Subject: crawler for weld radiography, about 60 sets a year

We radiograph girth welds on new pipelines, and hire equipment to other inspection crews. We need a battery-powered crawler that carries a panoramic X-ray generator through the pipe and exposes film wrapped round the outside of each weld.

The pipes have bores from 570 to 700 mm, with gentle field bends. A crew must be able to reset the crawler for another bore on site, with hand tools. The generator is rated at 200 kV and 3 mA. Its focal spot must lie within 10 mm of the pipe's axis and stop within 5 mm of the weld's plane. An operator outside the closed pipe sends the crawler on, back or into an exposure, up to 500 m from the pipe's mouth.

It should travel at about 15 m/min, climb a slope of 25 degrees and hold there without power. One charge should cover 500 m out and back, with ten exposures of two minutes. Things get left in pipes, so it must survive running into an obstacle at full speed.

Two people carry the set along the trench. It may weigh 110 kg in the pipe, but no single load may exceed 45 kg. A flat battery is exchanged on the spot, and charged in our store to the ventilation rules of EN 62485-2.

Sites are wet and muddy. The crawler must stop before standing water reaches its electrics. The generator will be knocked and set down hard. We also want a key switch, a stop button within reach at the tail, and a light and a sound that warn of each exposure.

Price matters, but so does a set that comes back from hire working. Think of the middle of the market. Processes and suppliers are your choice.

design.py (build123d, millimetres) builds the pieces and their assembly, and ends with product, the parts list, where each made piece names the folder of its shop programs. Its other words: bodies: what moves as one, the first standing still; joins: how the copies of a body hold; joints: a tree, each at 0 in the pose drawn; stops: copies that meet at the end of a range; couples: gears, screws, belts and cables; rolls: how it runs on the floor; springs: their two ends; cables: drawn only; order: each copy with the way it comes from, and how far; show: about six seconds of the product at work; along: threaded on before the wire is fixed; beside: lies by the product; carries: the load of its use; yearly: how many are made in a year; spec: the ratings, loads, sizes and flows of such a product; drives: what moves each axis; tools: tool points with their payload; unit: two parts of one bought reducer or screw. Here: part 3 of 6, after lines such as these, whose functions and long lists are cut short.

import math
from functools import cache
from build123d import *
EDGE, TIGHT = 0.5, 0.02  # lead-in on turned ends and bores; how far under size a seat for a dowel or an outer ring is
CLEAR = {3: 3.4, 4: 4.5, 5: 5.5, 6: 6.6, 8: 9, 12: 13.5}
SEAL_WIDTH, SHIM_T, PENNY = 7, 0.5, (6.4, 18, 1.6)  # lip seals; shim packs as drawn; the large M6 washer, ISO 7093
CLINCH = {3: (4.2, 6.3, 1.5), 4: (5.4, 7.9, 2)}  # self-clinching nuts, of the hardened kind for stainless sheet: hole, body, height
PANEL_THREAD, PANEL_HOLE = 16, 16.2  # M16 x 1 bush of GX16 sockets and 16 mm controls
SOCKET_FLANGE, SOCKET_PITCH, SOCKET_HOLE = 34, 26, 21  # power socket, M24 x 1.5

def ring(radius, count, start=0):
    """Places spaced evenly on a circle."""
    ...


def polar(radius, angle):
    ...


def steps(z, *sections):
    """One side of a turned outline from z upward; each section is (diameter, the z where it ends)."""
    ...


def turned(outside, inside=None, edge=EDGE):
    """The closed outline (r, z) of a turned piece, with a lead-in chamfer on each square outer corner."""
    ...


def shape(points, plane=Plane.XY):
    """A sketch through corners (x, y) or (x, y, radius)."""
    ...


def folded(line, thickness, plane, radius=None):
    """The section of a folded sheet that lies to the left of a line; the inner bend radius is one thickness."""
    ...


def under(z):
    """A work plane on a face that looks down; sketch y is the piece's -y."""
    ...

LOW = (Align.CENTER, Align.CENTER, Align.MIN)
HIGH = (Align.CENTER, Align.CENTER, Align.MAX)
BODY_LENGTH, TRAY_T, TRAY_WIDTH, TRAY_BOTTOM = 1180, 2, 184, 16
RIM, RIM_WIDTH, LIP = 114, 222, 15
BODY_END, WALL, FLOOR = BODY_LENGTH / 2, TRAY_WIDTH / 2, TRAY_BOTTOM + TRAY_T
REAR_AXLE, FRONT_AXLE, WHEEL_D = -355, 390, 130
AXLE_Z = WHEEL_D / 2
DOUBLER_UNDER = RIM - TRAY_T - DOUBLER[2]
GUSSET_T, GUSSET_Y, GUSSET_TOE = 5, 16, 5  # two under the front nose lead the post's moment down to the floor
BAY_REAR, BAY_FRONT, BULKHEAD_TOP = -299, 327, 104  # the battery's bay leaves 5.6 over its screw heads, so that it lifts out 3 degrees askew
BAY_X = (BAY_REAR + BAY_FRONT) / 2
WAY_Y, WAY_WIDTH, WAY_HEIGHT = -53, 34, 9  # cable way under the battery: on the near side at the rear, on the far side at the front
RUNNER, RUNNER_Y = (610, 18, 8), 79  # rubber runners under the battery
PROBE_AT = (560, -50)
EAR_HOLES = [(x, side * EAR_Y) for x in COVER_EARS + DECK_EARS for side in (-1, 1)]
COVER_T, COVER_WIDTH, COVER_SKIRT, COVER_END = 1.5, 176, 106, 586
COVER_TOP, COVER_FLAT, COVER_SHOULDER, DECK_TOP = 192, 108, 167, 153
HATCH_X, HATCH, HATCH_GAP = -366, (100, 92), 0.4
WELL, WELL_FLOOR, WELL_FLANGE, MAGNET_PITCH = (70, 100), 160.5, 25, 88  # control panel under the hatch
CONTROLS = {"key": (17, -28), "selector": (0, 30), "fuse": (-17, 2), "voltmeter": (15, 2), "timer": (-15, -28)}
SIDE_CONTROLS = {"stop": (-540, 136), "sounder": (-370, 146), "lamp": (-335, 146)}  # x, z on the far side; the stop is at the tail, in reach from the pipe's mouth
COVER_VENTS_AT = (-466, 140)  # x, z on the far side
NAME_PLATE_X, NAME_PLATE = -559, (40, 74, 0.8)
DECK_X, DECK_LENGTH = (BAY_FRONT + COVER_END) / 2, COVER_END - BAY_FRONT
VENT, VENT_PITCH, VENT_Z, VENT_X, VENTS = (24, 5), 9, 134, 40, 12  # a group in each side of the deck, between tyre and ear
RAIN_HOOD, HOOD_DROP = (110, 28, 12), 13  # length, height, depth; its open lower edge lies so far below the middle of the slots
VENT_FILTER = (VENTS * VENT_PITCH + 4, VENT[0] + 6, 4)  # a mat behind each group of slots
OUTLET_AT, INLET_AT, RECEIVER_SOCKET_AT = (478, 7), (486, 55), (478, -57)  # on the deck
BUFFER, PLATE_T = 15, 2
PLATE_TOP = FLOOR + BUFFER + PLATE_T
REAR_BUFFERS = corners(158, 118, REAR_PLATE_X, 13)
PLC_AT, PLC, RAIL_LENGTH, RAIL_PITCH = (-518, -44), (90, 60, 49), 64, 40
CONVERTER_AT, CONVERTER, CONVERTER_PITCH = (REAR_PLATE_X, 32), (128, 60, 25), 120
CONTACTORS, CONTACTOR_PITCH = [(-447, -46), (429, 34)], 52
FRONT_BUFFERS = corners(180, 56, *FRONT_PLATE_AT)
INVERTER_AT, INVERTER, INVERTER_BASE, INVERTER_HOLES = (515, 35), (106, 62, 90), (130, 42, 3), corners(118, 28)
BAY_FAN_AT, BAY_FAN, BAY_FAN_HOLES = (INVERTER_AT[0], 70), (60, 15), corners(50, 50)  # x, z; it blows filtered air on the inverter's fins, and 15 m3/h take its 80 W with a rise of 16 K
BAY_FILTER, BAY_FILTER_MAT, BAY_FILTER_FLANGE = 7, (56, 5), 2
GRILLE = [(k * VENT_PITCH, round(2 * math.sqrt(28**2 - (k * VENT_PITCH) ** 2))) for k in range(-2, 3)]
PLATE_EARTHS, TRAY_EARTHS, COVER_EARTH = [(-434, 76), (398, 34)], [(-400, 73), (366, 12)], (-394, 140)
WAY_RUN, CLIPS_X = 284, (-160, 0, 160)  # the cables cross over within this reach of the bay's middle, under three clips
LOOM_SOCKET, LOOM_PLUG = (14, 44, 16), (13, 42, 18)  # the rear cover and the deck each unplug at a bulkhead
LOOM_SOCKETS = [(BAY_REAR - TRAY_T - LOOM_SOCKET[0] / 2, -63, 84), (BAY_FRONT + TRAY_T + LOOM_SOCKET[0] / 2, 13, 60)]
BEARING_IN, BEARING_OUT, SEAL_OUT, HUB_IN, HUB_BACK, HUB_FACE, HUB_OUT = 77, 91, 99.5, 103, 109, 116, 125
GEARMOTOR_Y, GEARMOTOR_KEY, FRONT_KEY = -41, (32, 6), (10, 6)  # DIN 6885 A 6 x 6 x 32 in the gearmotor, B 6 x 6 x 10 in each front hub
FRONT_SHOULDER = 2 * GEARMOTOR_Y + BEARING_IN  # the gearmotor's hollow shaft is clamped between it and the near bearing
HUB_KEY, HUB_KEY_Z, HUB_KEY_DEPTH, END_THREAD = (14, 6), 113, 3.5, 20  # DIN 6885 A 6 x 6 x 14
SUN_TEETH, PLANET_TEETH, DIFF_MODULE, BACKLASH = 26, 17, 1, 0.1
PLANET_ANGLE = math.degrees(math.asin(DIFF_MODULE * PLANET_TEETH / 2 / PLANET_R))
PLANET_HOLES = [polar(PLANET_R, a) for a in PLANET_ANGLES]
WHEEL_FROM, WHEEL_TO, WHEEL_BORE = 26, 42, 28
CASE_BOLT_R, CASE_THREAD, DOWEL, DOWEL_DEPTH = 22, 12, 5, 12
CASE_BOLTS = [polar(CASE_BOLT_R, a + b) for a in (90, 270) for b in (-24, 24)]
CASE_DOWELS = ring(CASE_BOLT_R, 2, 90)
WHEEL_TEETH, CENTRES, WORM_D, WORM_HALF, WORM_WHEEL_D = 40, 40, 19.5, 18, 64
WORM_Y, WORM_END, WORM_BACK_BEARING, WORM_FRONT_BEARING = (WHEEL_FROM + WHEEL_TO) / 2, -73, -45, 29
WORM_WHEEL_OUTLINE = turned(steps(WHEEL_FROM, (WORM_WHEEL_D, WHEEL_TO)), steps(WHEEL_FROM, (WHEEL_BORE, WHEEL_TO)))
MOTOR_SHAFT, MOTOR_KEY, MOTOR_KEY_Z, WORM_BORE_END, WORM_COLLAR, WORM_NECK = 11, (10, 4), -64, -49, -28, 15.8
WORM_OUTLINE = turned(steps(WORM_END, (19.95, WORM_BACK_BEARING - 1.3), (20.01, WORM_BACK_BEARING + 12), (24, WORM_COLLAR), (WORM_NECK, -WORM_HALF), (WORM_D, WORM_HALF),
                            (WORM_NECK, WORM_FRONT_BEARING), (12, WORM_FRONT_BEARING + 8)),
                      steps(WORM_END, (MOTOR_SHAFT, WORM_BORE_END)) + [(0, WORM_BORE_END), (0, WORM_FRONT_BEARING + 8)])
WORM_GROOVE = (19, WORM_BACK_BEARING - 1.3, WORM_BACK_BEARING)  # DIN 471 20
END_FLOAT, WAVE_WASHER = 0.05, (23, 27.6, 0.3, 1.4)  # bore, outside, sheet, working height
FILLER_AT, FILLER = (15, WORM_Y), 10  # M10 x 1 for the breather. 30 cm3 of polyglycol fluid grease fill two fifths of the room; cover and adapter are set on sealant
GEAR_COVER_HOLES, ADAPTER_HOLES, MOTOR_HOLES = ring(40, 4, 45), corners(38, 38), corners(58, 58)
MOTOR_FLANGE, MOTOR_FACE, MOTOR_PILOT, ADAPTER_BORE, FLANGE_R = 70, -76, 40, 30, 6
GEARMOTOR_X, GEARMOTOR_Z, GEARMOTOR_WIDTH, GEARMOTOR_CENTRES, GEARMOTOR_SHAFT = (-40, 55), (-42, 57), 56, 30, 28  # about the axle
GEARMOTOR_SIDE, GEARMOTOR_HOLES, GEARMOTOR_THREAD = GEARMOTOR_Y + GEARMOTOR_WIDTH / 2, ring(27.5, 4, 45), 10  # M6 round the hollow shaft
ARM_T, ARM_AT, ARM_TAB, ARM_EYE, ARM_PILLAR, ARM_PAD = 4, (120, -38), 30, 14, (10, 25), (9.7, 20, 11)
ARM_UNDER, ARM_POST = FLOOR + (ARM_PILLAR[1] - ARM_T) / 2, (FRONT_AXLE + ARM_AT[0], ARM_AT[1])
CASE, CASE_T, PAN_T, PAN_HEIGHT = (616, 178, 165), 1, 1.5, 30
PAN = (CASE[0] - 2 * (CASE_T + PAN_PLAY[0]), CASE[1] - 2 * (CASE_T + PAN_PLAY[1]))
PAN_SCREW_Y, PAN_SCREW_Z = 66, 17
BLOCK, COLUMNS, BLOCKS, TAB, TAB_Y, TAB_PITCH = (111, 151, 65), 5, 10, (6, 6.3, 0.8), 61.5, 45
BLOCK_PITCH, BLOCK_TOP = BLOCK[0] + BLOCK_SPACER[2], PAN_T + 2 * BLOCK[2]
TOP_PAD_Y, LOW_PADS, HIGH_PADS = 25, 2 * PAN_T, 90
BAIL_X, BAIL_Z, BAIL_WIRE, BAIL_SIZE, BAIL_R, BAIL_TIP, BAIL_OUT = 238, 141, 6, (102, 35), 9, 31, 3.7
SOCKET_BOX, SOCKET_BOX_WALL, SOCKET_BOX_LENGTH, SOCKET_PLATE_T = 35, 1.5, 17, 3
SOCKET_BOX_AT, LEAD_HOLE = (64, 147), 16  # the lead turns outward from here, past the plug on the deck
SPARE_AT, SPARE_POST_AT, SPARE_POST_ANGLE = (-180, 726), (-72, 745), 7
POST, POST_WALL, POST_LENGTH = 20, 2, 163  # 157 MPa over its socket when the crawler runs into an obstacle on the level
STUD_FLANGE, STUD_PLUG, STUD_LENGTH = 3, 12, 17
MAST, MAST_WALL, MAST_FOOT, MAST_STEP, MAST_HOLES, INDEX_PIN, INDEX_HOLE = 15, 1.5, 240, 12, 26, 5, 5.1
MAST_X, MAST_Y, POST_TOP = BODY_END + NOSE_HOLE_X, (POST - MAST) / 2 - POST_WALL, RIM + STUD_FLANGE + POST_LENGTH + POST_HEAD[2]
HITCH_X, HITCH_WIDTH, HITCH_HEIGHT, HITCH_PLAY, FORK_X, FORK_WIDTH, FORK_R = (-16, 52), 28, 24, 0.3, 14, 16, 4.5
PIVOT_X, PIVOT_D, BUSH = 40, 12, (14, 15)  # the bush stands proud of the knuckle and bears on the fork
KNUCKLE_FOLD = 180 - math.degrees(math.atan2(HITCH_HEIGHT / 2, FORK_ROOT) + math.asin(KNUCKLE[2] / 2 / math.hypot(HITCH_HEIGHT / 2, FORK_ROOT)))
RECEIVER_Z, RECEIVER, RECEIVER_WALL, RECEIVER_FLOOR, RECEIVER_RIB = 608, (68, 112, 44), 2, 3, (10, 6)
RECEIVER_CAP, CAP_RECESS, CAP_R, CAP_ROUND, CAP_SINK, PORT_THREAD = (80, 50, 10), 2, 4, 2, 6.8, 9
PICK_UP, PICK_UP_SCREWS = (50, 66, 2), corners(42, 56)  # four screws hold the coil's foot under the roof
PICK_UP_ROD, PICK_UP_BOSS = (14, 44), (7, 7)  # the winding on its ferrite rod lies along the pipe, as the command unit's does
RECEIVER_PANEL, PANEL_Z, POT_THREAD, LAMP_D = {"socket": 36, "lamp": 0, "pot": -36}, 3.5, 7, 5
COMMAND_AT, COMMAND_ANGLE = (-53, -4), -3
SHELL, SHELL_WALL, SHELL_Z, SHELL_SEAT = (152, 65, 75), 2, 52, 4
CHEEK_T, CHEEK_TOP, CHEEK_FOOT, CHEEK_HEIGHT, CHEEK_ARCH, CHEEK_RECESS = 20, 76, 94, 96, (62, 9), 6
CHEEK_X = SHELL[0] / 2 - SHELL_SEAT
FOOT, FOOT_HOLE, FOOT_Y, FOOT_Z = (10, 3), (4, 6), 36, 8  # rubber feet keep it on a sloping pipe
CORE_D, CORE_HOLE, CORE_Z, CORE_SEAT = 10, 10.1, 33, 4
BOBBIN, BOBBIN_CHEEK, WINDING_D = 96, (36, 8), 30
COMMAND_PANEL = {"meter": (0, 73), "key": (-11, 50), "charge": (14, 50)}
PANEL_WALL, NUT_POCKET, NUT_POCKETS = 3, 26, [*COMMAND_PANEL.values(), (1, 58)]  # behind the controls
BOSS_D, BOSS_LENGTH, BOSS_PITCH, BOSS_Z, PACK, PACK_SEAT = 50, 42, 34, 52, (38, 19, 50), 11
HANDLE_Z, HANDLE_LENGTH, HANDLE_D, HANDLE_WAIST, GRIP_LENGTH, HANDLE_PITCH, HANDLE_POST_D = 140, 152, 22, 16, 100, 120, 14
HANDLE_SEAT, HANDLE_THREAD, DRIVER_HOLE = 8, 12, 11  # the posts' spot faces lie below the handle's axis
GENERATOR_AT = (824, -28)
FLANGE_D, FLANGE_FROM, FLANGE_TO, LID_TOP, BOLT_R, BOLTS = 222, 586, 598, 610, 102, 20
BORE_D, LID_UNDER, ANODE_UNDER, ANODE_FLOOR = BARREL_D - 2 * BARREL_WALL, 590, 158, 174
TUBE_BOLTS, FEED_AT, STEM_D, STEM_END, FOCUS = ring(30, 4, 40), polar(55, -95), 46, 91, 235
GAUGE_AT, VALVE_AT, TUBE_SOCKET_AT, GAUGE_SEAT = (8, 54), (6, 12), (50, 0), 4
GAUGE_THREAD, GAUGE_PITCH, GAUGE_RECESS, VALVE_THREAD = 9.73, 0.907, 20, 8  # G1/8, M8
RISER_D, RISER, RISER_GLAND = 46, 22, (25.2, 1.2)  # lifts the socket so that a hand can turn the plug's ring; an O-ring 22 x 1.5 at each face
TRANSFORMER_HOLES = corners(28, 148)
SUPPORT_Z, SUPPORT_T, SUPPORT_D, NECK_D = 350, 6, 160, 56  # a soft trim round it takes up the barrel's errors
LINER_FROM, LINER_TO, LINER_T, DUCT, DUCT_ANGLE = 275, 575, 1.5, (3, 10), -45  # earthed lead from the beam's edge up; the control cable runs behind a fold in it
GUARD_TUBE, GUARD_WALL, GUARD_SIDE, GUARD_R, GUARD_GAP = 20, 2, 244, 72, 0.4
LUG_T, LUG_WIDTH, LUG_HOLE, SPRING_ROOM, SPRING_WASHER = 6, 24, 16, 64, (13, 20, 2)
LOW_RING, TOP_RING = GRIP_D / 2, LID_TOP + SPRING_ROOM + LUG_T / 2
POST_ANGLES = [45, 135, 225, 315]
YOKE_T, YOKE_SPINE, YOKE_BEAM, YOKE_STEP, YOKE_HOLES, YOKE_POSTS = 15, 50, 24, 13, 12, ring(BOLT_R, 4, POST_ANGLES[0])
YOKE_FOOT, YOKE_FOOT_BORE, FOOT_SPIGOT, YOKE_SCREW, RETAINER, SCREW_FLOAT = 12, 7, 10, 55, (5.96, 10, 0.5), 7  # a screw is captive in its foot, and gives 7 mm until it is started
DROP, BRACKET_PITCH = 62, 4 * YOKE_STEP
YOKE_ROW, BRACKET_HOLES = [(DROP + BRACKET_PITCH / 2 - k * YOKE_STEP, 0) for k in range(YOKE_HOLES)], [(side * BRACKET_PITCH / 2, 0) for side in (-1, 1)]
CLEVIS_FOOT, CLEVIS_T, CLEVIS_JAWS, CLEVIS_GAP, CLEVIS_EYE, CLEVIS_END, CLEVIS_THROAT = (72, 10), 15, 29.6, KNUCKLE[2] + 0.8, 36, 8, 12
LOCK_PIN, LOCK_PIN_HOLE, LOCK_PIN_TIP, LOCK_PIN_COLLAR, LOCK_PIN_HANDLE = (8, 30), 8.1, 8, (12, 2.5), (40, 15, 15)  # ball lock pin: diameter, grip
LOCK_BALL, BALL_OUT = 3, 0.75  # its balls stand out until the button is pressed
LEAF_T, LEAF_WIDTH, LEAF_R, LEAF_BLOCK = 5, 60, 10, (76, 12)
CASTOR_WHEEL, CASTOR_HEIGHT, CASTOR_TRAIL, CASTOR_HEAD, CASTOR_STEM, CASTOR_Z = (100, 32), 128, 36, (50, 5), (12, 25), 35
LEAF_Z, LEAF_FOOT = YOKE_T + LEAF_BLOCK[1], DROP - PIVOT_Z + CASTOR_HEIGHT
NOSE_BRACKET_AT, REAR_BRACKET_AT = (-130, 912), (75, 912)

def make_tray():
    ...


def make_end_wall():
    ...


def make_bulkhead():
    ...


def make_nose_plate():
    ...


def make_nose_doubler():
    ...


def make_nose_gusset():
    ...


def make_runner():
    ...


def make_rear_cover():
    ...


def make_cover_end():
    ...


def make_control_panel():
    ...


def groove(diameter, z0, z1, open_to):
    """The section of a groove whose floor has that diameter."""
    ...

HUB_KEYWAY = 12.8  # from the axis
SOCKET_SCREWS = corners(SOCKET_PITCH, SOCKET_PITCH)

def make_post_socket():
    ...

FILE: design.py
# ================================================================ bought: fasteners, bearings and seals
CAP_HEAD = {3: (5.5, 2.5), 4: (7, 3), 5: (8.5, 4), 6: (10, 5), 8: (13, 6)}  # ISO 4762: head, key
BUTTON_HEAD = {3: (5.7, 1.65, 2), 4: (7.6, 2.2, 2.5), 5: (9.5, 2.75, 3), 6: (10.5, 3.3, 4)}  # ISO 7380: head, height, key
HEXAGON_HEAD = {6: (10, 4), 8: (13, 5.3)}  # ISO 4017: across flats, height
BEARINGS = {6204: (20, 28.6, 47, 14), 6805: (25, 28.8, 37, 7), 6004: (20, 27, 42, 12), 6001: (12, 17.1, 28, 8)}  # bore, inner ring, outside, width


def hexagon(across_flats, z=0):
    return shape(ring(across_flats / math.sqrt(3), 6), Plane.XY.offset(z))


def round_part(outside, inside=None, edge=0.0):
    with BuildPart() as part:
        revolve(shape(turned(outside, inside, edge), Plane.XZ))
    return part.part


def screw(size, length, head, key, depth):
    """A shank below z = 0 and a head (r, z) with its hexagon socket."""
    with BuildPart() as part:
        revolve(shape([(0, -length), (0.38 * size, -length), (size / 2, 0.12 * size - length), *head, (0, head[-1][1])], Plane.XZ))
        extrude(hexagon(key, head[-1][1]), -depth, mode=Mode.SUBTRACT)
    return part.part


@cache
def make_cap_screw(size, length):
    head, key = CAP_HEAD[size]
    return screw(size, length, [(size / 2, 0), (head / 2, 0), (head / 2, 0.9 * size), (0.45 * head, size)], key, 0.6 * size)


@cache
def make_button_screw(size, length):
    head, height, key = BUTTON_HEAD[size]
    return screw(size, length, [(size / 2, 0), (head / 2, 0), (head / 2, 0.15 * height), (0.42 * head, 0.55 * height), (0.21 * head, height)], key, 0.6 * height)


@cache
def make_countersunk_screw(length):  # ISO 10642 M3
    return screw(3, length, [(1.5, -1.86), (3.36, 0)], 2, 1.1)


@cache
def make_tapping_screw():  # 2.9 x 9.5
    return screw(2.9, 9.5, [(1.45, 0), (2.8, 0), (2.8, 1.2), (1.8, 2.2)], 1.8, 1.2)


@cache
def make_hexagon_screw(size, length):
    across_flats, height = HEXAGON_HEAD[size]
    with BuildPart() as part:
        revolve(shape([(0, -length), (size / 2 - 0.6, -length), (size / 2, 0.6 - length), (size / 2, 0), (0, 0)], Plane.XZ))
        extrude(hexagon(across_flats), height)
    return part.part


def make_breather():
    with BuildPart() as breather:
        revolve(shape(turned(steps(-8, (FILLER, 0), (8, 8), (13, 14))), Plane.XZ))
        extrude(hexagon(14), 6)
    return breather.part


@cache
def make_nut(size, across_flats, height):
    with BuildPart() as nut:
        extrude(hexagon(across_flats), height)
        Hole(size / 2)
    return nut.part


@cache
def make_washer(bore, diameter, thickness):
    return round_part(steps(0, (diameter, thickness)), steps(0, (bore, thickness)))


@cache
def make_clinch_nut(size):
    shank, body, height = CLINCH[size]
    return round_part(steps(-0.9, (shank, 0), (body, height)), steps(-0.9, (size, height)))


def make_lock_nut(size):  # ISO 7040
    across_flats, thread, collar, height = {8: (13, 6.8, 12.2, 9.2), 12: (18, 10.8, 16.9, 14.4)}[size]
    with BuildPart() as nut:
        extrude(hexagon(across_flats), thread)
        Cylinder(collar / 2, height, align=LOW)
        Hole(size / 2)
    return nut.part


def make_wave_washer():
    bore, outside, sheet, height = WAVE_WASHER
    rims = [Edge.make_spline([(*polar(d / 2, a), (height - sheet) * (1 + math.cos(math.radians(3 * a))) / 2) for a in range(0, 360, 10)], periodic=True) for d in (bore, outside)]
    with BuildPart() as washer:
        extrude(Face.make_surface_from_curves(*rims), sheet, dir=(0, 0, 1))
    return washer.part


def make_set_screw():  # ISO 4026 M3 x 6
    return screw(3, 6, [(1.5, 0)], 1.5, 2)


@cache
def make_fan_screw():  # 5 x 12
    return screw(5, 12, [(2.5, 0), (4, 0), (4, 1), (2.5, 2.2)], 2.5, 1.4)


@cache
def make_weld_stud():  # M4 x 10 earth stud; the tag bears on its flange
    return round_part(steps(0, (9, 1), (4, 10)))


@cache
def make_pin(diameter, length):
    return round_part(steps(0, (diameter, length)), edge=min(diameter / 10, length / 15))


@cache
def make_rivet():
    grip = COVER_T + NAME_PLATE[2]
    return round_part([(0.7, -grip - 1.2), (1.75, -grip - 0.3), (1.75, -grip), (1, -grip), (1, 0), (1.75, 0), (1.75, 0.3), (0.7, 1.2)])

@cache
def make_standoff(length, stud=0):
    with BuildPart() as standoff:
        extrude(hexagon(7), length)
        with Locations((0, 0, length)):
            Hole(4 / 2, 10)
        if stud:
            Cylinder(4 / 2, stud, align=HIGH)
        else:
            Hole(4 / 2, 10)
    return standoff.part


@cache
def make_key(length, width):
    with BuildPart() as key:
        with BuildSketch():
            SlotOverall(length, width)
        extrude(amount=width)
    return key.part


@cache
def make_square_key(length, width):
    with BuildPart() as key:
        Box(length, width, width, align=LOW)
    return key.part


@cache
def make_inner_ring(number):
    bore, inner, _, width = BEARINGS[number]
    return round_part(steps(0, (inner, width)), steps(0, (bore, width)), 0.3)


@cache
def make_outer_ring(number):
    _, inner, outside, width = BEARINGS[number]
    return round_part(steps(0, (outside, width)), steps(0, (inner + 0.6, width)), 0.3)


@cache
def make_circlip(outside, inside, thickness, gap, lug_at):
    with BuildPart() as clip:
        with BuildSketch():
            Circle(outside / 2)
            Circle(inside / 2, mode=Mode.SUBTRACT)
            with Locations((-gap / 2 - 2, -lug_at), (gap / 2 + 2, -lug_at)):
                Circle(2.1)
                Circle(1, mode=Mode.SUBTRACT)
            Rectangle(gap, outside, align=(Align.CENTER, Align.MAX), mode=Mode.SUBTRACT)
        extrude(amount=thickness)
    return clip.part


@cache
def make_shaft_seal(shaft, seat):  # air side on z = 0
    lip, rim = shaft / 2 - 0.1, seat / 2 + 0.1
    section = [(lip + 1, 0), (rim, 0), (rim, SEAL_WIDTH), (rim - 2, SEAL_WIDTH), (rim - 2, 2), (lip + 2.7, 2), (lip + 2.7, 6), (lip + 1.1, 6), (lip, 4.8), (lip, 4.2), (lip + 1, 2)]
    with BuildPart() as seal:
        revolve(shape(section, Plane.XZ))
    return seal.part


def make_o_ring(bore, cord):
    with BuildPart() as o_ring:
        Torus((bore + cord) / 2, cord / 2)
    return o_ring.part


@cache
def make_buffer():
    with BuildPart() as buffer:
        Cylinder(BUFFER / 2, BUFFER, align=LOW)
        with Locations((0, 0, 0), (0, 0, BUFFER)):
            Hole(4 / 2, 4)
    return buffer.part


@cache
def make_foot():
    (diameter, height), (hole, depth) = FOOT, FOOT_HOLE
    return round_part([(hole / 2, 1 - depth), (hole / 2 + 0.2, 2 - depth), (hole / 2 + 0.2, 0), (diameter / 2, 0), (diameter / 2 - 0.8, height)])


CASTOR_SHEET, CASTOR_HUB, CASTOR_AXLE = 2.5, 36, 8
CASTOR_CROWN, CASTOR_CENTRE = -CASTOR_HEAD[1] - 0.2, (CASTOR_TRAIL, 0, CASTOR_WHEEL[0] / 2 - CASTOR_HEIGHT)


def make_castor_head():
    (diameter, cup), (stem, length), rivet = CASTOR_HEAD, CASTOR_STEM, CASTOR_CROWN - CASTOR_SHEET - 0.2
    return round_part(steps(rivet - 2, (stem + 5, rivet), (stem, -cup), (diameter, 0), (stem, length)), edge=1)


def make_castor_fork():
    top, width = 0.7 * CASTOR_HEAD[0], CASTOR_HUB + 2 * CASTOR_SHEET
    with BuildPart() as fork:
        with BuildSketch(Plane.XZ):
            with Locations((0, CASTOR_CROWN - CASTOR_SHEET / 2)):
                Rectangle(top, CASTOR_SHEET)
            with Locations(CASTOR_CENTRE[::2]):
                Circle(1.3 * CASTOR_AXLE)
            make_hull()
        extrude(amount=width / 2, both=True)
        with Locations(CASTOR_CENTRE):  # the axle's heads
            Cylinder(0.85 * CASTOR_AXLE, width + 6.4, rotation=(90, 0, 0))
        Box(2 * CASTOR_HEIGHT, CASTOR_HUB, 2 * CASTOR_HEIGHT, mode=Mode.SUBTRACT)
        with Locations(CASTOR_CENTRE):
            Cylinder(CASTOR_AXLE / 2, width, rotation=(90, 0, 0))
        with BuildSketch(Plane.XY.offset(CASTOR_CROWN)):
            Circle(CASTOR_HEAD[0] / 2)
            Rectangle(top, width)
            Circle(CASTOR_STEM[0] / 2 + 0.1, mode=Mode.SUBTRACT)
        extrude(amount=-CASTOR_SHEET)
    return fork.part


def make_castor_wheel():
    (diameter, width), bore, hub = CASTOR_WHEEL, CASTOR_AXLE / 2 + 0.1, CASTOR_HUB / 2 - 0.2
    half = [(bore, hub), (9, hub), (9, width / 4), (37, width / 4), (37, width / 2), (diameter / 2, width / 2, 6)]
    with BuildPart() as wheel:
        revolve(shape(half + [(r, -z, *radius) for r, z, *radius in half[::-1]], Plane.XZ))
    return wheel.part


def make_lock_pin():
    (diameter, grip), (collar, seat), (length, width, height) = LOCK_PIN, LOCK_PIN_COLLAR, LOCK_PIN_HANDLE
    with BuildPart() as pin:
        with BuildSketch(Plane.XY.offset(seat)):
            SlotOverall(length, width, rotation=90)
        extrude(amount=height)
        fillet(pin.edges().filter_by(Plane.XY), 1)
        revolve(shape(turned(steps(-grip - LOCK_PIN_TIP, (diameter, 0), (collar, seat + 2), (diameter, seat + height + 4)), edge=0.8), Plane.XZ))  # shank, collar and button
        with Locations(Plane.YZ):
            with Locations((0, -grip - LOCK_BALL / 2)):
                Hole(LOCK_BALL / 2)
    return pin.part


@cache
def make_lock_ball():
    with BuildPart() as ball:
        Sphere(LOCK_BALL / 2)
    return ball.part


@cache
def make_vent_filter():
    with BuildPart() as mat:
        Box(*VENT_FILTER, align=LOW)
    return mat.part


def make_bay_filter():
    side = BAY_FAN[0]
    with BuildPart() as cover:
        with BuildSketch():
            RectangleRounded(side, side, side / 16)
            with Locations(*BAY_FAN_HOLES):
                Circle(CLEAR[5] / 2, mode=Mode.SUBTRACT)
        extrude(amount=BAY_FILTER_FLANGE)
        Cylinder(side / 2, BAY_FILTER, align=LOW)
        with Locations((0, 0, BAY_FILTER_MAT[1])):
            Hole(BAY_FILTER_MAT[0] / 2, BAY_FILTER_MAT[1])
        with BuildSketch():
            for y, length in GRILLE:
                with Locations((0, y)):
                    SlotOverall(length - 2, VENT[1])
        extrude(amount=BAY_FILTER, mode=Mode.SUBTRACT)
    return cover.part


def make_seal_tape(length):
    """Foam tape round three sides of a cover's skirt, as squeezed; the open end is at x = 0."""
    outer, inner = WALL - TRAY_T, COVER_WIDTH / 2
    end = length + outer - inner
    with BuildPart() as tape:
        extrude(shape([(0, -outer), (end, -outer), (end, outer), (0, outer), (0, inner), (length, inner), (length, -inner), (0, -inner)]), RIM - COVER_SKIRT - 0.5)
    return tape.part


# ================================================================ bought: drive and electrics
MOTOR_D, MOTOR_LENGTH, MOTOR_FLANGE_T, BRAKE, ENCODER, MOTOR_GLAND = 70, 100, 8, (56, 32), (40, 18), -103
MOTOR_END, WORM_SLOT_END = MOTOR_FACE - MOTOR_LENGTH, MOTOR_KEY_Z + MOTOR_KEY[0] / 2 + 0.5


def make_worm():
    with BuildPart() as worm:
        revolve(shape(WORM_OUTLINE, Plane.XZ))
        revolve(groove(*WORM_GROOVE, 22), mode=Mode.SUBTRACT)
        with BuildSketch(Plane.YZ):  # open slot for the motor's key
            with Locations((0, WORM_END)):
                SlotOverall(2 * (WORM_SLOT_END - WORM_END), MOTOR_KEY[1], rotation=90)
        extrude(amount=WORM_D, mode=Mode.SUBTRACT)
    return worm.part


def make_worm_wheel():
    with BuildPart() as wheel:
        revolve(shape(WORM_WHEEL_OUTLINE, Plane.XZ))
        with Locations((0, 0, WORM_Y)):  # throat
            Torus(CENTRES, WORM_D / 2 + 0.2, mode=Mode.SUBTRACT)
        with Locations(*CASE_BOLTS):
            Hole(CLEAR[5] / 2, WHEEL_TO)
        with Locations(*CASE_DOWELS):
            Hole(DOWEL / 2, WHEEL_TO)
    return wheel.part


def make_motor_stator():
    back, brake_end = MOTOR_FACE - MOTOR_FLANGE_T, MOTOR_END - BRAKE[1]
    with BuildPart() as stator:
        with BuildSketch(Plane.XY.offset(back)):
            RectangleRounded(MOTOR_FLANGE, MOTOR_FLANGE, FLANGE_R)
            with Locations(*MOTOR_HOLES):
                Circle(CLEAR[5] / 2, mode=Mode.SUBTRACT)
        extrude(amount=MOTOR_FLANGE_T)
        with Locations((0, 0, MOTOR_END + 16)):  # brush caps, upright and so clear of the drive board
            Cylinder(7, MOTOR_D + 6, rotation=(0, 90, 0))
        with Locations((-MOTOR_D / 2, 0, MOTOR_GLAND)):
            Cylinder(6, 16, rotation=(0, 90, 0))
        revolve(shape(turned(steps(brake_end - ENCODER[1], (ENCODER[0], brake_end), (BRAKE[0], MOTOR_END), (MOTOR_D - 0.5, back), (MOTOR_PILOT - 0.05, MOTOR_FACE + 2.5))), Plane.XZ))
        revolve(shape(turned(steps(brake_end, (12.1, MOTOR_END + 8), (46, back - 8), (12.1, MOTOR_FACE + 3)), edge=0), Plane.XZ), mode=Mode.SUBTRACT)
    return stator.part


def make_motor_rotor():
    with BuildPart() as rotor:
        revolve(shape(turned(steps(MOTOR_END - BRAKE[1] + 0.2, (12, MOTOR_END + 8.2), (26, MOTOR_END + 24), (44, MOTOR_FACE - 16.2), (12, MOTOR_FACE + 2), (MOTOR_SHAFT - 0.02, MOTOR_FACE + 25))), Plane.XZ))
        with BuildSketch(Plane.YZ.offset(3)):
            with Locations((0, MOTOR_KEY_Z)):
                SlotOverall(MOTOR_KEY[0], MOTOR_KEY[1] - TIGHT, rotation=90)
        extrude(amount=MOTOR_KEY[1], mode=Mode.SUBTRACT)
    return rotor.part


def make_gearmotor_case():
    (x0, x1), (z0, z1), motor_end = GEARMOTOR_X, GEARMOTOR_Z, MOTOR_LENGTH - 4
    along_worm = Plane((x1, GEARMOTOR_Y, GEARMOTOR_CENTRES), (0, 1, 0), (1, 0, 0))
    with BuildPart() as case:
        extrude(shape([(x0, z0), (x1, z0), (x1, z1), (x0, z1, 12)], Plane.XZ.offset(-GEARMOTOR_Y)), GEARMOTOR_WIDTH / 2, both=True)
        revolve(along_worm * shape(turned(steps(0, (MOTOR_D, motor_end), (BRAKE[0], motor_end + BRAKE[1]))), Plane.XZ), Axis(along_worm.origin, (1, 0, 0)))
        with Locations((x1 - 25, GEARMOTOR_Y, z1)):  # plugs of motor and brake
            Box(40, 30, 16, align=LOW)
        with Locations(Plane.XZ):
            Hole(GEARMOTOR_SHAFT / 2 + 0.05)
        with Locations(Plane.XZ.offset(-GEARMOTOR_SIDE)):
            with Locations(*GEARMOTOR_HOLES):
                Cylinder(6 / 2, GEARMOTOR_THREAD, align=LOW, mode=Mode.SUBTRACT)
    return case.part


def make_gearmotor_shaft():
    with BuildPart() as shaft:
        revolve(shape(turned(steps(-BEARING_IN, (GEARMOTOR_SHAFT, FRONT_SHOULDER)), steps(-BEARING_IN, (20 + TIGHT, FRONT_SHOULDER))), Plane.XZ))
        Box(HUB_KEYWAY, HUB_KEY[1], BEARING_IN, align=(Align.MIN, Align.CENTER, Align.MAX), mode=Mode.SUBTRACT)
    return shaft.part


def make_rail():  # top-hat rail EN 60715, 35 x 7.5
    with BuildPart() as rail:
        extrude(folded([(-17.5, 6.5), (-13.5, 6.5), (-13.5, 0), (13.5, 0), (13.5, 6.5), (17.5, 6.5)], 1, Plane.XZ, 0.8), RAIL_LENGTH / 2, both=True)
        with GridLocations(1, RAIL_PITCH, 1, 2):
            Hole(CLEAR[4] / 2)
    return rail.part


def make_plc():
    length, width, height = PLC
    half = [(13.7, 4), (length / 2, 4), (length / 2, height - 8), (length / 2 - 14, height - 8), (length / 2 - 14, height + 4)]
    slot = [(13.7, 4), (13.7, 6.4), (17.6, 6.4), (17.6, 7.5)]
    right = slot[:0:-1] + half
    with BuildPart() as plc:
        extrude(shape(right + [(-x, z) for x, z in right[::-1]], Plane.XZ), width / 2, both=True)
        with Locations((0, 0, height - 8)):
            with GridLocations(length - 14, 7.5, 2, 7):  # terminals
                Hole(2.5, 4)
    return plc.part


def make_converter():
    length, width, height = CONVERTER
    with BuildPart() as converter:
        Box(length, width, 1.5, align=LOW)
        Box(length - 20, width, height, align=LOW)
        with GridLocations(CONVERTER_PITCH, 1, 2, 1):
            Hole(CLEAR[4] / 2)
    return converter.part


@cache
def make_contactor():
    with BuildPart() as contactor:
        with BuildSketch():
            SlotOverall(CONTACTOR_PITCH + 12, 20, rotation=90)
        extrude(amount=3)
        Cylinder(19, 48, align=LOW)
        with GridLocations(16, 18, 2, 2):  # power studs of both poles
            Cylinder(4, 57, align=LOW)
        with GridLocations(1, CONTACTOR_PITCH, 1, 2):
            Hole(CLEAR[4] / 2)
    return contactor.part


def make_inverter():
    length, width, height = INVERTER
    with BuildPart() as inverter:
        Box(*INVERTER_BASE, align=LOW)
        with Locations((0, -11)):
            Box(length, width - 22, height, align=LOW)
        with GridLocations((length - 2) / 13, 1, 14, 1):  # heat sink, toward the fan
            Box(2, width, height, align=LOW)
        with Locations(*INVERTER_HOLES):
            Hole(CLEAR[4] / 2)
    return inverter.part


@cache
def make_loom_connector(size):
    with BuildPart() as connector:
        Box(*size, align=LOW)
        chamfer(connector.edges().filter_by(Axis.Z).group_by(Axis.Y)[0], 2)  # keyed
    return connector.part


@cache
def make_control(head, thread, length):
    """A 16 mm panel part: its head (diameter, height; ...) stands on z = 0, its bush and contacts lie below."""
    return round_part(steps(-length, (14, -thread), (PANEL_THREAD, 0), *head), edge=0.4)


@cache
def make_signal_socket():  # GX16-4
    return round_part(steps(-16, (12, -8), (PANEL_THREAD, 0), (19, 2.5), (PANEL_THREAD, 10.5)), [(0, -16), (0, 3), (6.6, 3), (6.6, 10.5)])


@cache
def make_signal_plug_ring():
    return round_part(steps(0, (19, 10), (16, 22)), steps(0, (PANEL_THREAD, 7), (12.9, 22)))


@cache
def make_signal_plug_body():
    return round_part(steps(0, (12.9, 22), (15, 34)) + [(4.5, 44)])


PLUG_LENGTH, PLUG_SEAT = 92, 5
# The side that can be live has the sunk contacts, and neither lead fits the other's sockets. Contacts: diameter, places
CONTACTS = {"battery": (2.5, ring(4.2, 3, 90)), "generator": (1.6, [(0, 0), *ring(4.8, 6)])}


@cache
def make_power_socket(lead, pins):
    pin, places = CONTACTS[lead]
    with BuildPart() as socket:
        with BuildSketch():
            RectangleRounded(SOCKET_FLANGE, SOCKET_FLANGE, 3)
            with Locations(*SOCKET_SCREWS):
                Circle(CLEAR[3] / 2, mode=Mode.SUBTRACT)
        extrude(amount=3)
        revolve(shape(turned(steps(-12, (20, 1), (24, 17)), [(0, -12), (0, 6), (8.5, 6), (8.5, 17)]), Plane.XZ))
        if pins:
            with Locations(*places):
                Cylinder(pin / 2, 13, align=LOW)
        else:
            Cylinder(7.5, 15, align=LOW)
            with Locations(*[(x, y, 15) for x, y in places]):
                Hole(pin / 2 + 0.05, 9)
    return socket.part


@cache
def make_power_plug_ring():
    return round_part(steps(0, (30, 22)), steps(0, (24, 12), (20, 22)), 0.8)


def make_power_plug_body(lead, pins):
    pin, places = CONTACTS[lead]
    with BuildPart() as body:
        revolve(shape(turned(steps(2, (16.6, 12), (20, 22), (27, 46)) + [(9.5, 56), (9, 68), (7.5, 70), (7.5, PLUG_LENGTH)], edge=0), Plane.XZ))
        if pins:
            Hole(7.6, 10.2)
            with Locations(*[(x, y, 3) for x, y in places]):
                Cylinder(pin / 2, 8, align=LOW)
        else:
            with Locations(*places):
                Hole(pin / 2 + 0.05, 9)
    return body.part


@cache
def make_earth_tag():
    return make_washer(4.3, 8, 0.8)


@cache
def make_edge_strip():  # on the edge of a bulkhead's cable way
    with BuildPart() as strip:
        with BuildSketch(Plane.XY.offset(-0.8)):
            RectangleRounded(WAY_WIDTH + 5, 2 * WAY_HEIGHT + 5, 5.5)
            RectangleRounded(WAY_WIDTH - 1.6, 2 * WAY_HEIGHT - 1.6, 2.2, mode=Mode.SUBTRACT)
        extrude(amount=TRAY_T + 1.6)
        with BuildSketch():
            Rectangle(2 * WAY_WIDTH, 4 * WAY_HEIGHT)
            RectangleRounded(WAY_WIDTH, 2 * WAY_HEIGHT, 3, mode=Mode.SUBTRACT)
        extrude(amount=TRAY_T, mode=Mode.SUBTRACT)
        split(bisect_by=Plane.XZ, keep=Keep.BOTTOM)
    return strip.part


@cache
def make_cable_clip():  # keeps the cables flat under the battery
    with BuildPart() as clip:
        extrude(shape([(13, 0), (31, 0), (31, 1.2), (14.5, 1.2), (14.5, 7.6), (-17, 7.6), (-17, 6.6), (13, 6.6)], Plane.YZ), 12, both=True)
    return clip.part


@cache
def make_hole_plug():
    return round_part(steps(-SHELL_WALL, (DRIVER_HOLE + 0.4, 0), (DRIVER_HOLE + 3, 1.2)))


@cache
def make_battery_block():
    with BuildPart() as block:
        Box(*BLOCK, align=LOW)
        fillet(block.edges().filter_by(Axis.X), 2)
        with Locations(*[((BLOCK[0] + TAB[0]) / 2, TAB_Y, (BLOCK[2] + side * TAB_PITCH) / 2) for side in (-1, 1)]):
            Box(*TAB)
    return block.part


@cache
def make_grommet():
    return round_part(steps(-CASE_T - 1.5, (LEAD_HOLE + 4, -CASE_T), (LEAD_HOLE, 0), (LEAD_HOLE + 4, 1.5)), steps(-CASE_T - 1.5, (LEAD_HOLE - 4, 1.5)))


@cache
def make_pack_fuse():
    with BuildPart() as holder:
        Box(36, 16, 14, align=LOW)
        fillet(holder.edges().filter_by(Axis.Z), 4)
    return holder.part


PLUNGER_THREAD = -HITCH_X[0] - (MAST + HITCH_PLAY) / 2 - 0.35


def make_plunger_body():
    with BuildPart() as body:
        revolve(shape(turned(steps(-PLUNGER_THREAD, (10, 0), (15, 14)), edge=0.4), Plane.XZ))
        extrude(hexagon(17), 4)
        Hole(INDEX_PIN / 2)
    return body.part


def make_plunger_pin():
    with BuildPart() as pin:
        revolve(shape(turned(steps(-PLUNGER_THREAD - 4, (INDEX_PIN - 0.05, 14), (12, 20)), edge=0.4), Plane.XZ))
        with BuildSketch(Plane.XY.offset(15)):  # T-handle
            SlotOverall(24, 6)
        extrude(amount=7)
    return pin.part


def make_pick_up_coil():
    with BuildPart() as coil:
        with BuildSketch():
            RectangleRounded(*PICK_UP[:2], 4)
        extrude(amount=-PICK_UP[2])
        with Locations((0, 0, -PICK_UP_ROD[0] / 2 - 0.5)):
            Cylinder(PICK_UP_ROD[0] / 2, PICK_UP_ROD[1], rotation=(0, 90, 0))
        with Locations(*PICK_UP_SCREWS):
            Cylinder(PICK_UP_BOSS[0] / 2, PICK_UP_BOSS[1], align=HIGH)
            Hole(3 / 2)
    return coil.part


def make_potentiometer():
    return round_part(steps(-9, (16, 0), (POT_THREAD, 6), (6, 15)))


def make_knob():
    return round_part(steps(0, (14, 3), (11, 11), (8, 18)), [(3, 0), (3, 9), (0, 9), (0, 18)], 0.4)


def make_lamp():
    return round_part(steps(-4, (3, 0), (5.8, 1), (LAMP_D, 6.1)) + [(1.7, 7.9), (0.4, 8.6)])


def make_pack():
    with BuildPart() as pack:
        with BuildSketch():
            SlotOverall(*PACK[:2], rotation=90)
        extrude(amount=PACK[2])
    return pack.part


def make_winding():
    half = BOBBIN / 2 - BOBBIN_CHEEK[1]
    return round_part(steps(-half, (WINDING_D, half)), steps(-half, (CORE_D + 4, half)))


# ================================================================ bought: inside the generator
ANODE_TOP, ENVELOPE_D, ENVELOPE_TOP, CATHODE_TOP = ANODE_FLOOR + 14, 76, 400, 410
SLEEVE_LENGTH, TRANSFORMER_BOTTOM, COIL_D, CONTACT_THREAD = 32, 430, 124, 8


def make_tube_anode():
    with BuildPart() as anode:  # the conical target throws the beam all round
        revolve(shape(turned(steps(STEM_END, (STEM_D - 0.05, ANODE_FLOOR), (86, ANODE_TOP), (40, FOCUS - 7)) + [(1, FOCUS + 3)]), Plane.XZ))
        revolve(groove(69, ANODE_FLOOR, ANODE_FLOOR + 2.4, 77.5), mode=Mode.SUBTRACT)
        with Locations(under(STEM_END)):
            Hole(8 / 2, 16)
        with Locations(*[(x, y, ANODE_FLOOR) for x, y in TUBE_BOLTS]):
            Hole(5 / 2, 11)
    return anode.part


def make_tube_envelope():
    glass = turned(steps(ANODE_TOP, (ENVELOPE_D, SUPPORT_Z), (NECK_D, ENVELOPE_TOP)), steps(ANODE_TOP, (ENVELOPE_D - 5, SUPPORT_Z - 2.5), (NECK_D - 5, ENVELOPE_TOP - 2.5), (16, ENVELOPE_TOP)), 0)
    cathode = turned(steps(FOCUS + 25, (38, FOCUS + 80), (16, ENVELOPE_TOP), (36, CATHODE_TOP)))
    with BuildPart() as envelope:
        revolve(shape(glass, Plane.XZ))
        revolve(shape(cathode, Plane.XZ))
    return envelope.part


def make_transformer():
    top = LID_UNDER - 6
    with BuildPart() as transformer:
        with Locations((0, 0, TRANSFORMER_BOTTOM)):
            Box(44, 124, top - TRANSFORMER_BOTTOM, align=LOW)
        with Locations((0, 0, TRANSFORMER_BOTTOM + 22)):
            Cylinder(COIL_D / 2, 106, align=LOW)
        with Locations((0, -71.5, top), (0, 71.5, top)):
            Box(44, 23, LID_UNDER - top, align=LOW)
        with Locations(*TRANSFORMER_HOLES):
            Hole(CLEAR[6] / 2, LID_TOP)
        with Locations(under(TRANSFORMER_BOTTOM)):
            Hole(6 / 2, CONTACT_THREAD + 2)
    return transformer.part


def make_cathode_contact():  # it lands on the cathode's cap as the head goes in, and gives 4 mm
    return round_part(steps(CATHODE_TOP, (12, CATHODE_TOP + 6), (18, TRANSFORMER_BOTTOM), (6, TRANSFORMER_BOTTOM + CONTACT_THREAD)), edge=1)


def make_lead_liner():
    outside, (depth, width) = BORE_D / 2 - 0.05, DUCT
    with BuildPart() as liner:
        for inset, mode in ((0, Mode.ADD), (LINER_T, Mode.SUBTRACT)):
            with BuildSketch(Plane.XY.offset(LINER_FROM)):
                Circle(outside - inset)
                with PolarLocations(outside, 1, DUCT_ANGLE):
                    Rectangle(2 * (depth + inset), width + 2 * inset, mode=Mode.SUBTRACT)
            extrude(amount=LINER_TO - LINER_FROM, mode=mode)
    return liner.part


def make_support_trim():  # open at the liner's fold
    lip, outside, top = SUPPORT_D - 8, BORE_D - 2 * LINER_T + 1.5, SUPPORT_Z + SUPPORT_T
    section = turned(steps(SUPPORT_Z - 1.5, (outside, top + 1.5)), steps(SUPPORT_Z - 1.5, (lip, SUPPORT_Z), (SUPPORT_D, top), (lip, top + 1.5)), 0)
    with BuildPart() as trim:
        revolve(shape(section, Plane.XZ.rotated((0, 0, DUCT_ANGLE + 10))), revolution_arc=340)
    return trim.part


def make_gauge():
    with BuildPart() as gauge:
        revolve(shape(turned(steps(-8, (GAUGE_THREAD, 0), (13, 8), (39, 34)), [(0, -8), (0, 30), (18, 30), (18, 34)], 0), Plane.XZ))
        extrude(hexagon(14), 7)
    return gauge.part


def make_gauge_dial():
    with BuildPart() as dial:
        Cylinder(18, 1, align=LOW)
        with Locations((5, 0, 1)):
            Box(18, 1.2, 1, align=LOW)
    return dial.part


def make_valve():
    with BuildPart() as valve:
        revolve(shape(turned(steps(-10, (VALVE_THREAD, 16), (10, 27))), Plane.XZ))
        extrude(hexagon(13), 8)
    return valve.part


def make_switch_body():
    return round_part(steps(-16, (PANEL_THREAD, 0), (40, 16)), edge=0.5)


def make_switch_cap():
    return round_part(steps(16, (39, 24)), edge=1)


def make_fan_frame(side, depth, holes):
    with BuildPart() as frame:
        with BuildSketch():
            RectangleRounded(side, side, side / 16)
            Circle(side / 2 - 2, mode=Mode.SUBTRACT)
            with Locations(*holes):
                Circle(CLEAR[4] / 2, mode=Mode.SUBTRACT)
        extrude(amount=depth)
        with BuildSketch():  # struts and motor plate
            Circle(side / 6)
            Rectangle(side - 2, 4)
            Rectangle(4, side - 2)
        extrude(amount=2.5)
        Cylinder(2, 10, align=LOW)
    return frame.part


def make_fan_rotor(side, depth):
    hub, tip = side / 6, side / 2 - 4.5
    with BuildPart() as rotor:
        with Locations((0, 0, 2.7)):
            Cylinder(hub, depth - 4, align=LOW)
        with Locations((0, 0, depth / 2 + 0.7)):
            with PolarLocations((hub + tip) / 2 - 1, 7):
                Box(tip - hub + 2, side / 7, 1.2, rotation=(28, 0, 0))
        Hole(2.05, 10.2)
    return rotor.part


# ================================================================ where things stand
def at(origin, z_dir=(0, 0, 1), x_dir=None):
    return Plane(origin, x_dir or ((0, 0, 1) if abs(z_dir[0]) > 0.9 else (1, 0, 0)), z_dir).location


def up(z, places=((0, 0),)):
    return [Pos(x, y, z) for x, y in places]


def down(z, places=((0, 0),)):
    return [Pos(x, y, z) * FLIP for x, y in places]


def mesh(teeth, turn, other_teeth, toward):
    """How far a gear must be turned to mesh with one that is turned by turn and sees it in that direction."""
    return toward + 180 + (teeth * (toward - turn) - 180) / other_teeth


FLIP = Rot(180, 0, 0)
AXLE, FRONT = at((REAR_AXLE, 0, AXLE_Z), (0, 1, 0)), at((FRONT_AXLE, 0, AXLE_Z), (0, 1, 0))
PLANET_TURN = mesh(SUN_TEETH, 0, PLANET_TEETH, PLANET_ANGLE)
MATE_TURN = mesh(PLANET_TEETH, PLANET_TURN, PLANET_TEETH, -90)
SUN_TURN = mesh(PLANET_TEETH, MATE_TURN, SUN_TEETH, 180 - PLANET_ANGLE) % (360 / SUN_TEETH)
PLANETS = [AXLE * Rot(0, 0, half) * place for half in (0, 180) for place in
           (Pos(*PLANET_HOLES[0]) * Rot(0, 0, PLANET_TURN), Pos(*PLANET_HOLES[1]) * Rot(0, 0, MATE_TURN) * FLIP)]
STATIONS = [AXLE * FLIP, AXLE, FRONT * FLIP, FRONT]  # rear near, rear far, front near, front far
SPINDLES = [AXLE * Rot(0, 0, SUN_TURN) * FLIP, AXLE, FRONT * FLIP, FRONT]
MOTOR = Plane((REAR_AXLE, WORM_Y, AXLE_Z + CENTRES), (0, 0, -1), (1, 0, 0)).location
ALONG_KEY = Plane((0, 0, 0), (0, 0, 1), (1, 0, 0)).location
ARM_SEATS = up(FLOOR + ARM_PILLAR[1], [ARM_POST]) + down(TRAY_BOTTOM, [ARM_POST])
CASES = [Pos(BAY_X, 0, FLOOR + RUNNER[2]), Pos(*SPARE_AT) * Rot(0, 0, 180)]
BAILS = [case * Rot(0, 0, side) * Pos(x, CASE[1] / 2, BAIL_Z) for case in CASES for side in (180, 0) for x in (-BAIL_X, BAIL_X)]
CASE_ENDS = [case * Rot(0, 0, end) * at((CASE[0] / 2, y, PAN_SCREW_Z), (1, 0, 0)) for case in CASES for end in (0, 180) for y in (-PAN_SCREW_Y, PAN_SCREW_Y)]
SOCKET_BOXES = [case * at((CASE[0] / 2, *SOCKET_BOX_AT), (1, 0, 0)) for case in CASES]
BLOCK_X = [(k - (COLUMNS - 1) / 2) * BLOCK_PITCH for k in range(COLUMNS)]
GAPS_X = [x + BLOCK_PITCH / 2 for x in BLOCK_X[:-1]]
BLOCK_PLACES = [Pos(x, 0, PAN_T + layer * BLOCK[2]) * Rot(0, 0, 180 * (x == BLOCK_X[-1])) for layer in (0, 1) for x in BLOCK_X]
FUSE_AT = (BLOCK_X[-2] + 8, -55)
PAD_WALLS = [(PAN[0] / 2 - PAN_T, PAN[1] / 2 - PAN_T, LOW_PADS), (CASE[0] / 2 - CASE_T, CASE[1] / 2 - CASE_T, HIGH_PADS)]  # x, y, z in the pan and in the hood
WAY = [(BAY_REAR - 2 * TRAY_T, WAY_Y), (BAY_X - WAY_RUN, WAY_Y), (BAY_X + WAY_RUN, -WAY_Y), (BAY_FRONT + 2 * TRAY_T, -WAY_Y)]
BULKHEADS = [at((BAY_REAR - TRAY_T, 0, 0), (1, 0, 0), (0, 1, 0)), at((BAY_FRONT + TRAY_T, 0, 0), (-1, 0, 0), (0, -1, 0))]
POSTS = [Pos(MAST_X, 0, RIM + STUD_FLANGE), Pos(*SPARE_POST_AT, CASE[2] + POST / 2) * Rot(0, 0, SPARE_POST_ANGLE) * at((0, 0, 0), (-1, 0, 0))]
HITCH, RECEIVER_AT = Pos(MAST_X, MAST_Y, POST_TOP), Pos(MAST_X, MAST_Y, RECEIVER_Z)
PLUNGER = HITCH * at((HITCH_X[0], 0, HITCH_HEIGHT / 2), (-1, 0, 0))
PIVOT = HITCH * Pos(PIVOT_X, 0, HITCH_HEIGHT / 2)
FOLDED = PIVOT * Rot(0, -KNUCKLE_FOLD, 0)
RECEIVER_ENDS = [RECEIVER_AT * at((0, side * (RECEIVER[1] / 2 - CAP_RECESS), 0), (0, side, 0)) for side in (-1, 1)]
ON_RECEIVER = {name: RECEIVER_AT * at((-RECEIVER[0] / 2, y, PANEL_Z), (-1, 0, 0), (0, 1, 0)) for name, y in RECEIVER_PANEL.items()}
ON_PANEL = {name: Pos(HATCH_X + x, y, WELL_FLOOR + COVER_T) for name, (x, y) in CONTROLS.items()}
ON_SIDE = {name: at((x, COVER_WIDTH / 2, z), (0, 1, 0)) for name, (x, z) in SIDE_CONTROLS.items()}
VENT_PLACES = [(*COVER_VENTS_AT, 1), (DECK_X + VENT_X, VENT_Z, 1), (DECK_X + VENT_X, VENT_Z, -1)]  # x, z, side
VENT_FILTERS = [at((x, side * (COVER_WIDTH / 2 - COVER_T), z), (0, -side, 0)) for x, z, side in VENT_PLACES]
RAIN_HOODS = [at((x, side * (COVER_WIDTH / 2 + RAIN_HOOD[2]), z - HOOD_DROP), (0, side, 0), (side, 0, 0)) for x, z, side in VENT_PLACES]
INLET = at((BAY_FAN_AT[0], WALL - TRAY_T - BAY_FAN[1], BAY_FAN_AT[1]), (0, 1, 0))
FILTER = INLET * Pos(0, 0, BAY_FAN[1] + TRAY_T)
EARTH_STUDS = [*up(FLOOR, TRAY_EARTHS), at((COVER_EARTH[0], COVER_WIDTH / 2 - COVER_T, COVER_EARTH[1]), (0, -1, 0))]
PROBE = Pos(*PROBE_AT, TRAY_BOTTOM) * FLIP
EARS = [Pos(x, y, RIM) * Rot(0, 0, 180 * (y < 0)) for x, y in EAR_HOLES]

COMMAND = Pos(*COMMAND_AT, FLOOR + RUNNER[2] + CASE[2] + FOOT[1]) * Rot(0, 0, COMMAND_ANGLE)
CHEEKS = [COMMAND * at((side * CHEEK_X, 0, 0), (side, 0, 0), (0, side, 0)) for side in (-1, 1)]
ON_COMMAND = {name: CHEEKS[0] * Pos(*place, CHEEK_T - CHEEK_RECESS) for name, place in COMMAND_PANEL.items()}
HANDLE = COMMAND * Plane((0, 0, HANDLE_Z), (0, 0, -1), (1, 0, 0)).location
SHELL_TOP = SHELL_Z + SHELL[2] / 2
GENERATOR = Pos(*GENERATOR_AT)
LEGS = [GENERATOR * Rot(0, 0, a) * Pos(BOLT_R, 0, 0) for a in POST_ANGLES]
GRIPS = [GENERATOR * Rot(0, 0, a) * at((GUARD_SIDE / 2, 0, z), (0, -1, 0)) * Rot(0, 0, half) for z in (LOW_RING, TOP_RING) for half in (0, 180) for a in (0, 90, 180, 270)]
LUG_FACES = [Pos(0, 0, LOW_RING - LUG_T / 2) * FLIP, Pos(0, 0, TOP_RING + LUG_T / 2)]  # z points away from the barrel
SLEEVES = [leg * face for face in LUG_FACES for leg in LEGS]
YOKES = [Pos(*place, YOKE_SCREW - YOKE_T - PENNY[2]) for place in (REAR_BRACKET_AT, NOSE_BRACKET_AT)]
CLEVIS, LEAF = YOKES[0] * Pos(DROP, 0, YOKE_T), YOKES[1] * Pos(0, 0, LEAF_Z)
LOCK, CASTOR = CLEVIS * at((CLEVIS_JAWS / 2, 0, CLEVIS_EYE), (1, 0, 0)), LEAF * at((LEAF_FOOT, 0, CASTOR_Z), (1, 0, 0), (0, 0, -1))
NOSE_WHEEL = CASTOR * at(CASTOR_CENTRE, (0, -1, 0))
LOCK_BALLS = [LOCK * at((side * ((LOCK_PIN[0] - LOCK_BALL) / 2 + BALL_OUT), 0, -LOCK_PIN[1] - LOCK_BALL / 2), (-side, 0, 0)) for side in (-1, 1)]
LEAF_SEATS = [LEAF * Pos(DROP, 0) * place for place in up(LEAF_T + LEAF_BLOCK[1], BRACKET_HOLES)]
POWER_SOCKETS = [*up(DECK_TOP, [OUTLET_AT, INLET_AT]),
                 *[box * Pos(0, 0, SOCKET_BOX_LENGTH + SOCKET_PLATE_T) for box in SOCKET_BOXES], GENERATOR * Pos(*TUBE_SOCKET_AT, LID_TOP + RISER)]
SIGNAL_SOCKETS = [Pos(*RECEIVER_SOCKET_AT, DECK_TOP), ON_RECEIVER["socket"]]


def lying_plug(x, y, surface, heading, rise, roll):
    """A free plug, its ring's edge on a surface and its tail held up by the cable."""
    return Pos(x, y, surface + 14.2 * math.cos(math.radians(rise))) * Rot(0, 0, heading) * Rot(0, 90 - rise, 0) * Rot(0, 0, roll)


PLUGS = [POWER_SOCKETS[0] * Pos(0, 0, PLUG_SEAT), POWER_SOCKETS[1] * Pos(0, 0, PLUG_SEAT),
         lying_plug(440, 35, DECK_TOP, -79, 65, 185), lying_plug(232, 45, FLOOR + RUNNER[2] + CASE[2], -35, 62, 180)]
SIGNAL_PLUGS = [socket * Pos(0, 0, 3.5) for socket in SIGNAL_SOCKETS]
NUT_SEATS = [*[(place, COVER_T) for place in (*ON_PANEL.values(), *ON_SIDE.values(), SIGNAL_SOCKETS[0])], (PROBE, TRAY_T), (SIGNAL_SOCKETS[1], RECEIVER_WALL),
             *[(place, PANEL_WALL) for place in ON_COMMAND.values()]]
BUFFERS = REAR_BUFFERS + FRONT_BUFFERS
BUFFER_SEATS = down(TRAY_BOTTOM, BUFFERS) + up(PLATE_TOP, BUFFERS)

if __name__ == "__main__":
    assembly = Compound(children=[
        Location() * make_tray(),  # Tray-1
        *[at((x, 0, 0), (1, 0, 0), (0, 1, 0)) * make_end_wall() for x in (-BODY_END, BODY_END - TRAY_T)],  # End wall
        *[place * make_bulkhead() for place in BULKHEADS],  # Bulkhead
        *[Rot(0, 0, end) * Pos(BODY_END, 0, RIM) * make_nose_plate() for end in (180, 0)],  # Nose plate
        *[Rot(0, 0, end) * Pos(BODY_END, 0, DOUBLER_UNDER) * make_nose_doubler() for end in (180, 0)],  # Nose doubler
        *[at((BODY_END, side * GUSSET_Y + GUSSET_T / 2, 0), (0, -1, 0)) * make_nose_gusset() for side in (-1, 1)],  # Nose gusset
        Pos(MAST_X, 0, RIM) * make_post_socket(),  # Post socket-1
        *[Pos(BAY_X, side * RUNNER_Y, FLOOR) * make_runner() for side in (-1, 1)],  # Runner
        *[place * Pos(WAY_Y, FLOOR) * make_edge_strip() for place in BULKHEADS],  # Edge strip
        *[Pos(BAY_X, 0, FLOOR) * Rot(0, 0, math.degrees(math.atan(-WAY_Y / WAY_RUN))) * Pos(x, 0) * make_cable_clip() for x in CLIPS_X],  # Cable clip
        *[Pos(place) * make_loom_connector(LOOM_SOCKET) for place in LOOM_SOCKETS],  # Loom socket
        *[Pos(place) * Pos(0, 0, LOOM_SOCKET[2]) * make_loom_connector(LOOM_PLUG) for place in LOOM_SOCKETS],  # Loom plug
        *[place * make_weld_stud() for place in EARTH_STUDS],  # Earth stud
        *[place * make_earth_tag() for place in [stud * Pos(0, 0, 1) for stud in EARTH_STUDS] + up(PLATE_TOP, PLATE_EARTHS)],  # Earth tag
        *[stud * Pos(0, 0, 1.8) * make_nut(4, 7, 3.2) for stud in EARTH_STUDS],  # Earth nut

        Location() * make_rear_cover(),  # Rear cover-1
        *[at((x, 0, 0), (1, 0, 0), (0, 1, 0)) * make_cover_end() for x in (-COVER_END, BAY_REAR - COVER_T)],  # Cover end
        Pos(HATCH_X, 0, 0) * make_control_panel(),  # Control panel-1
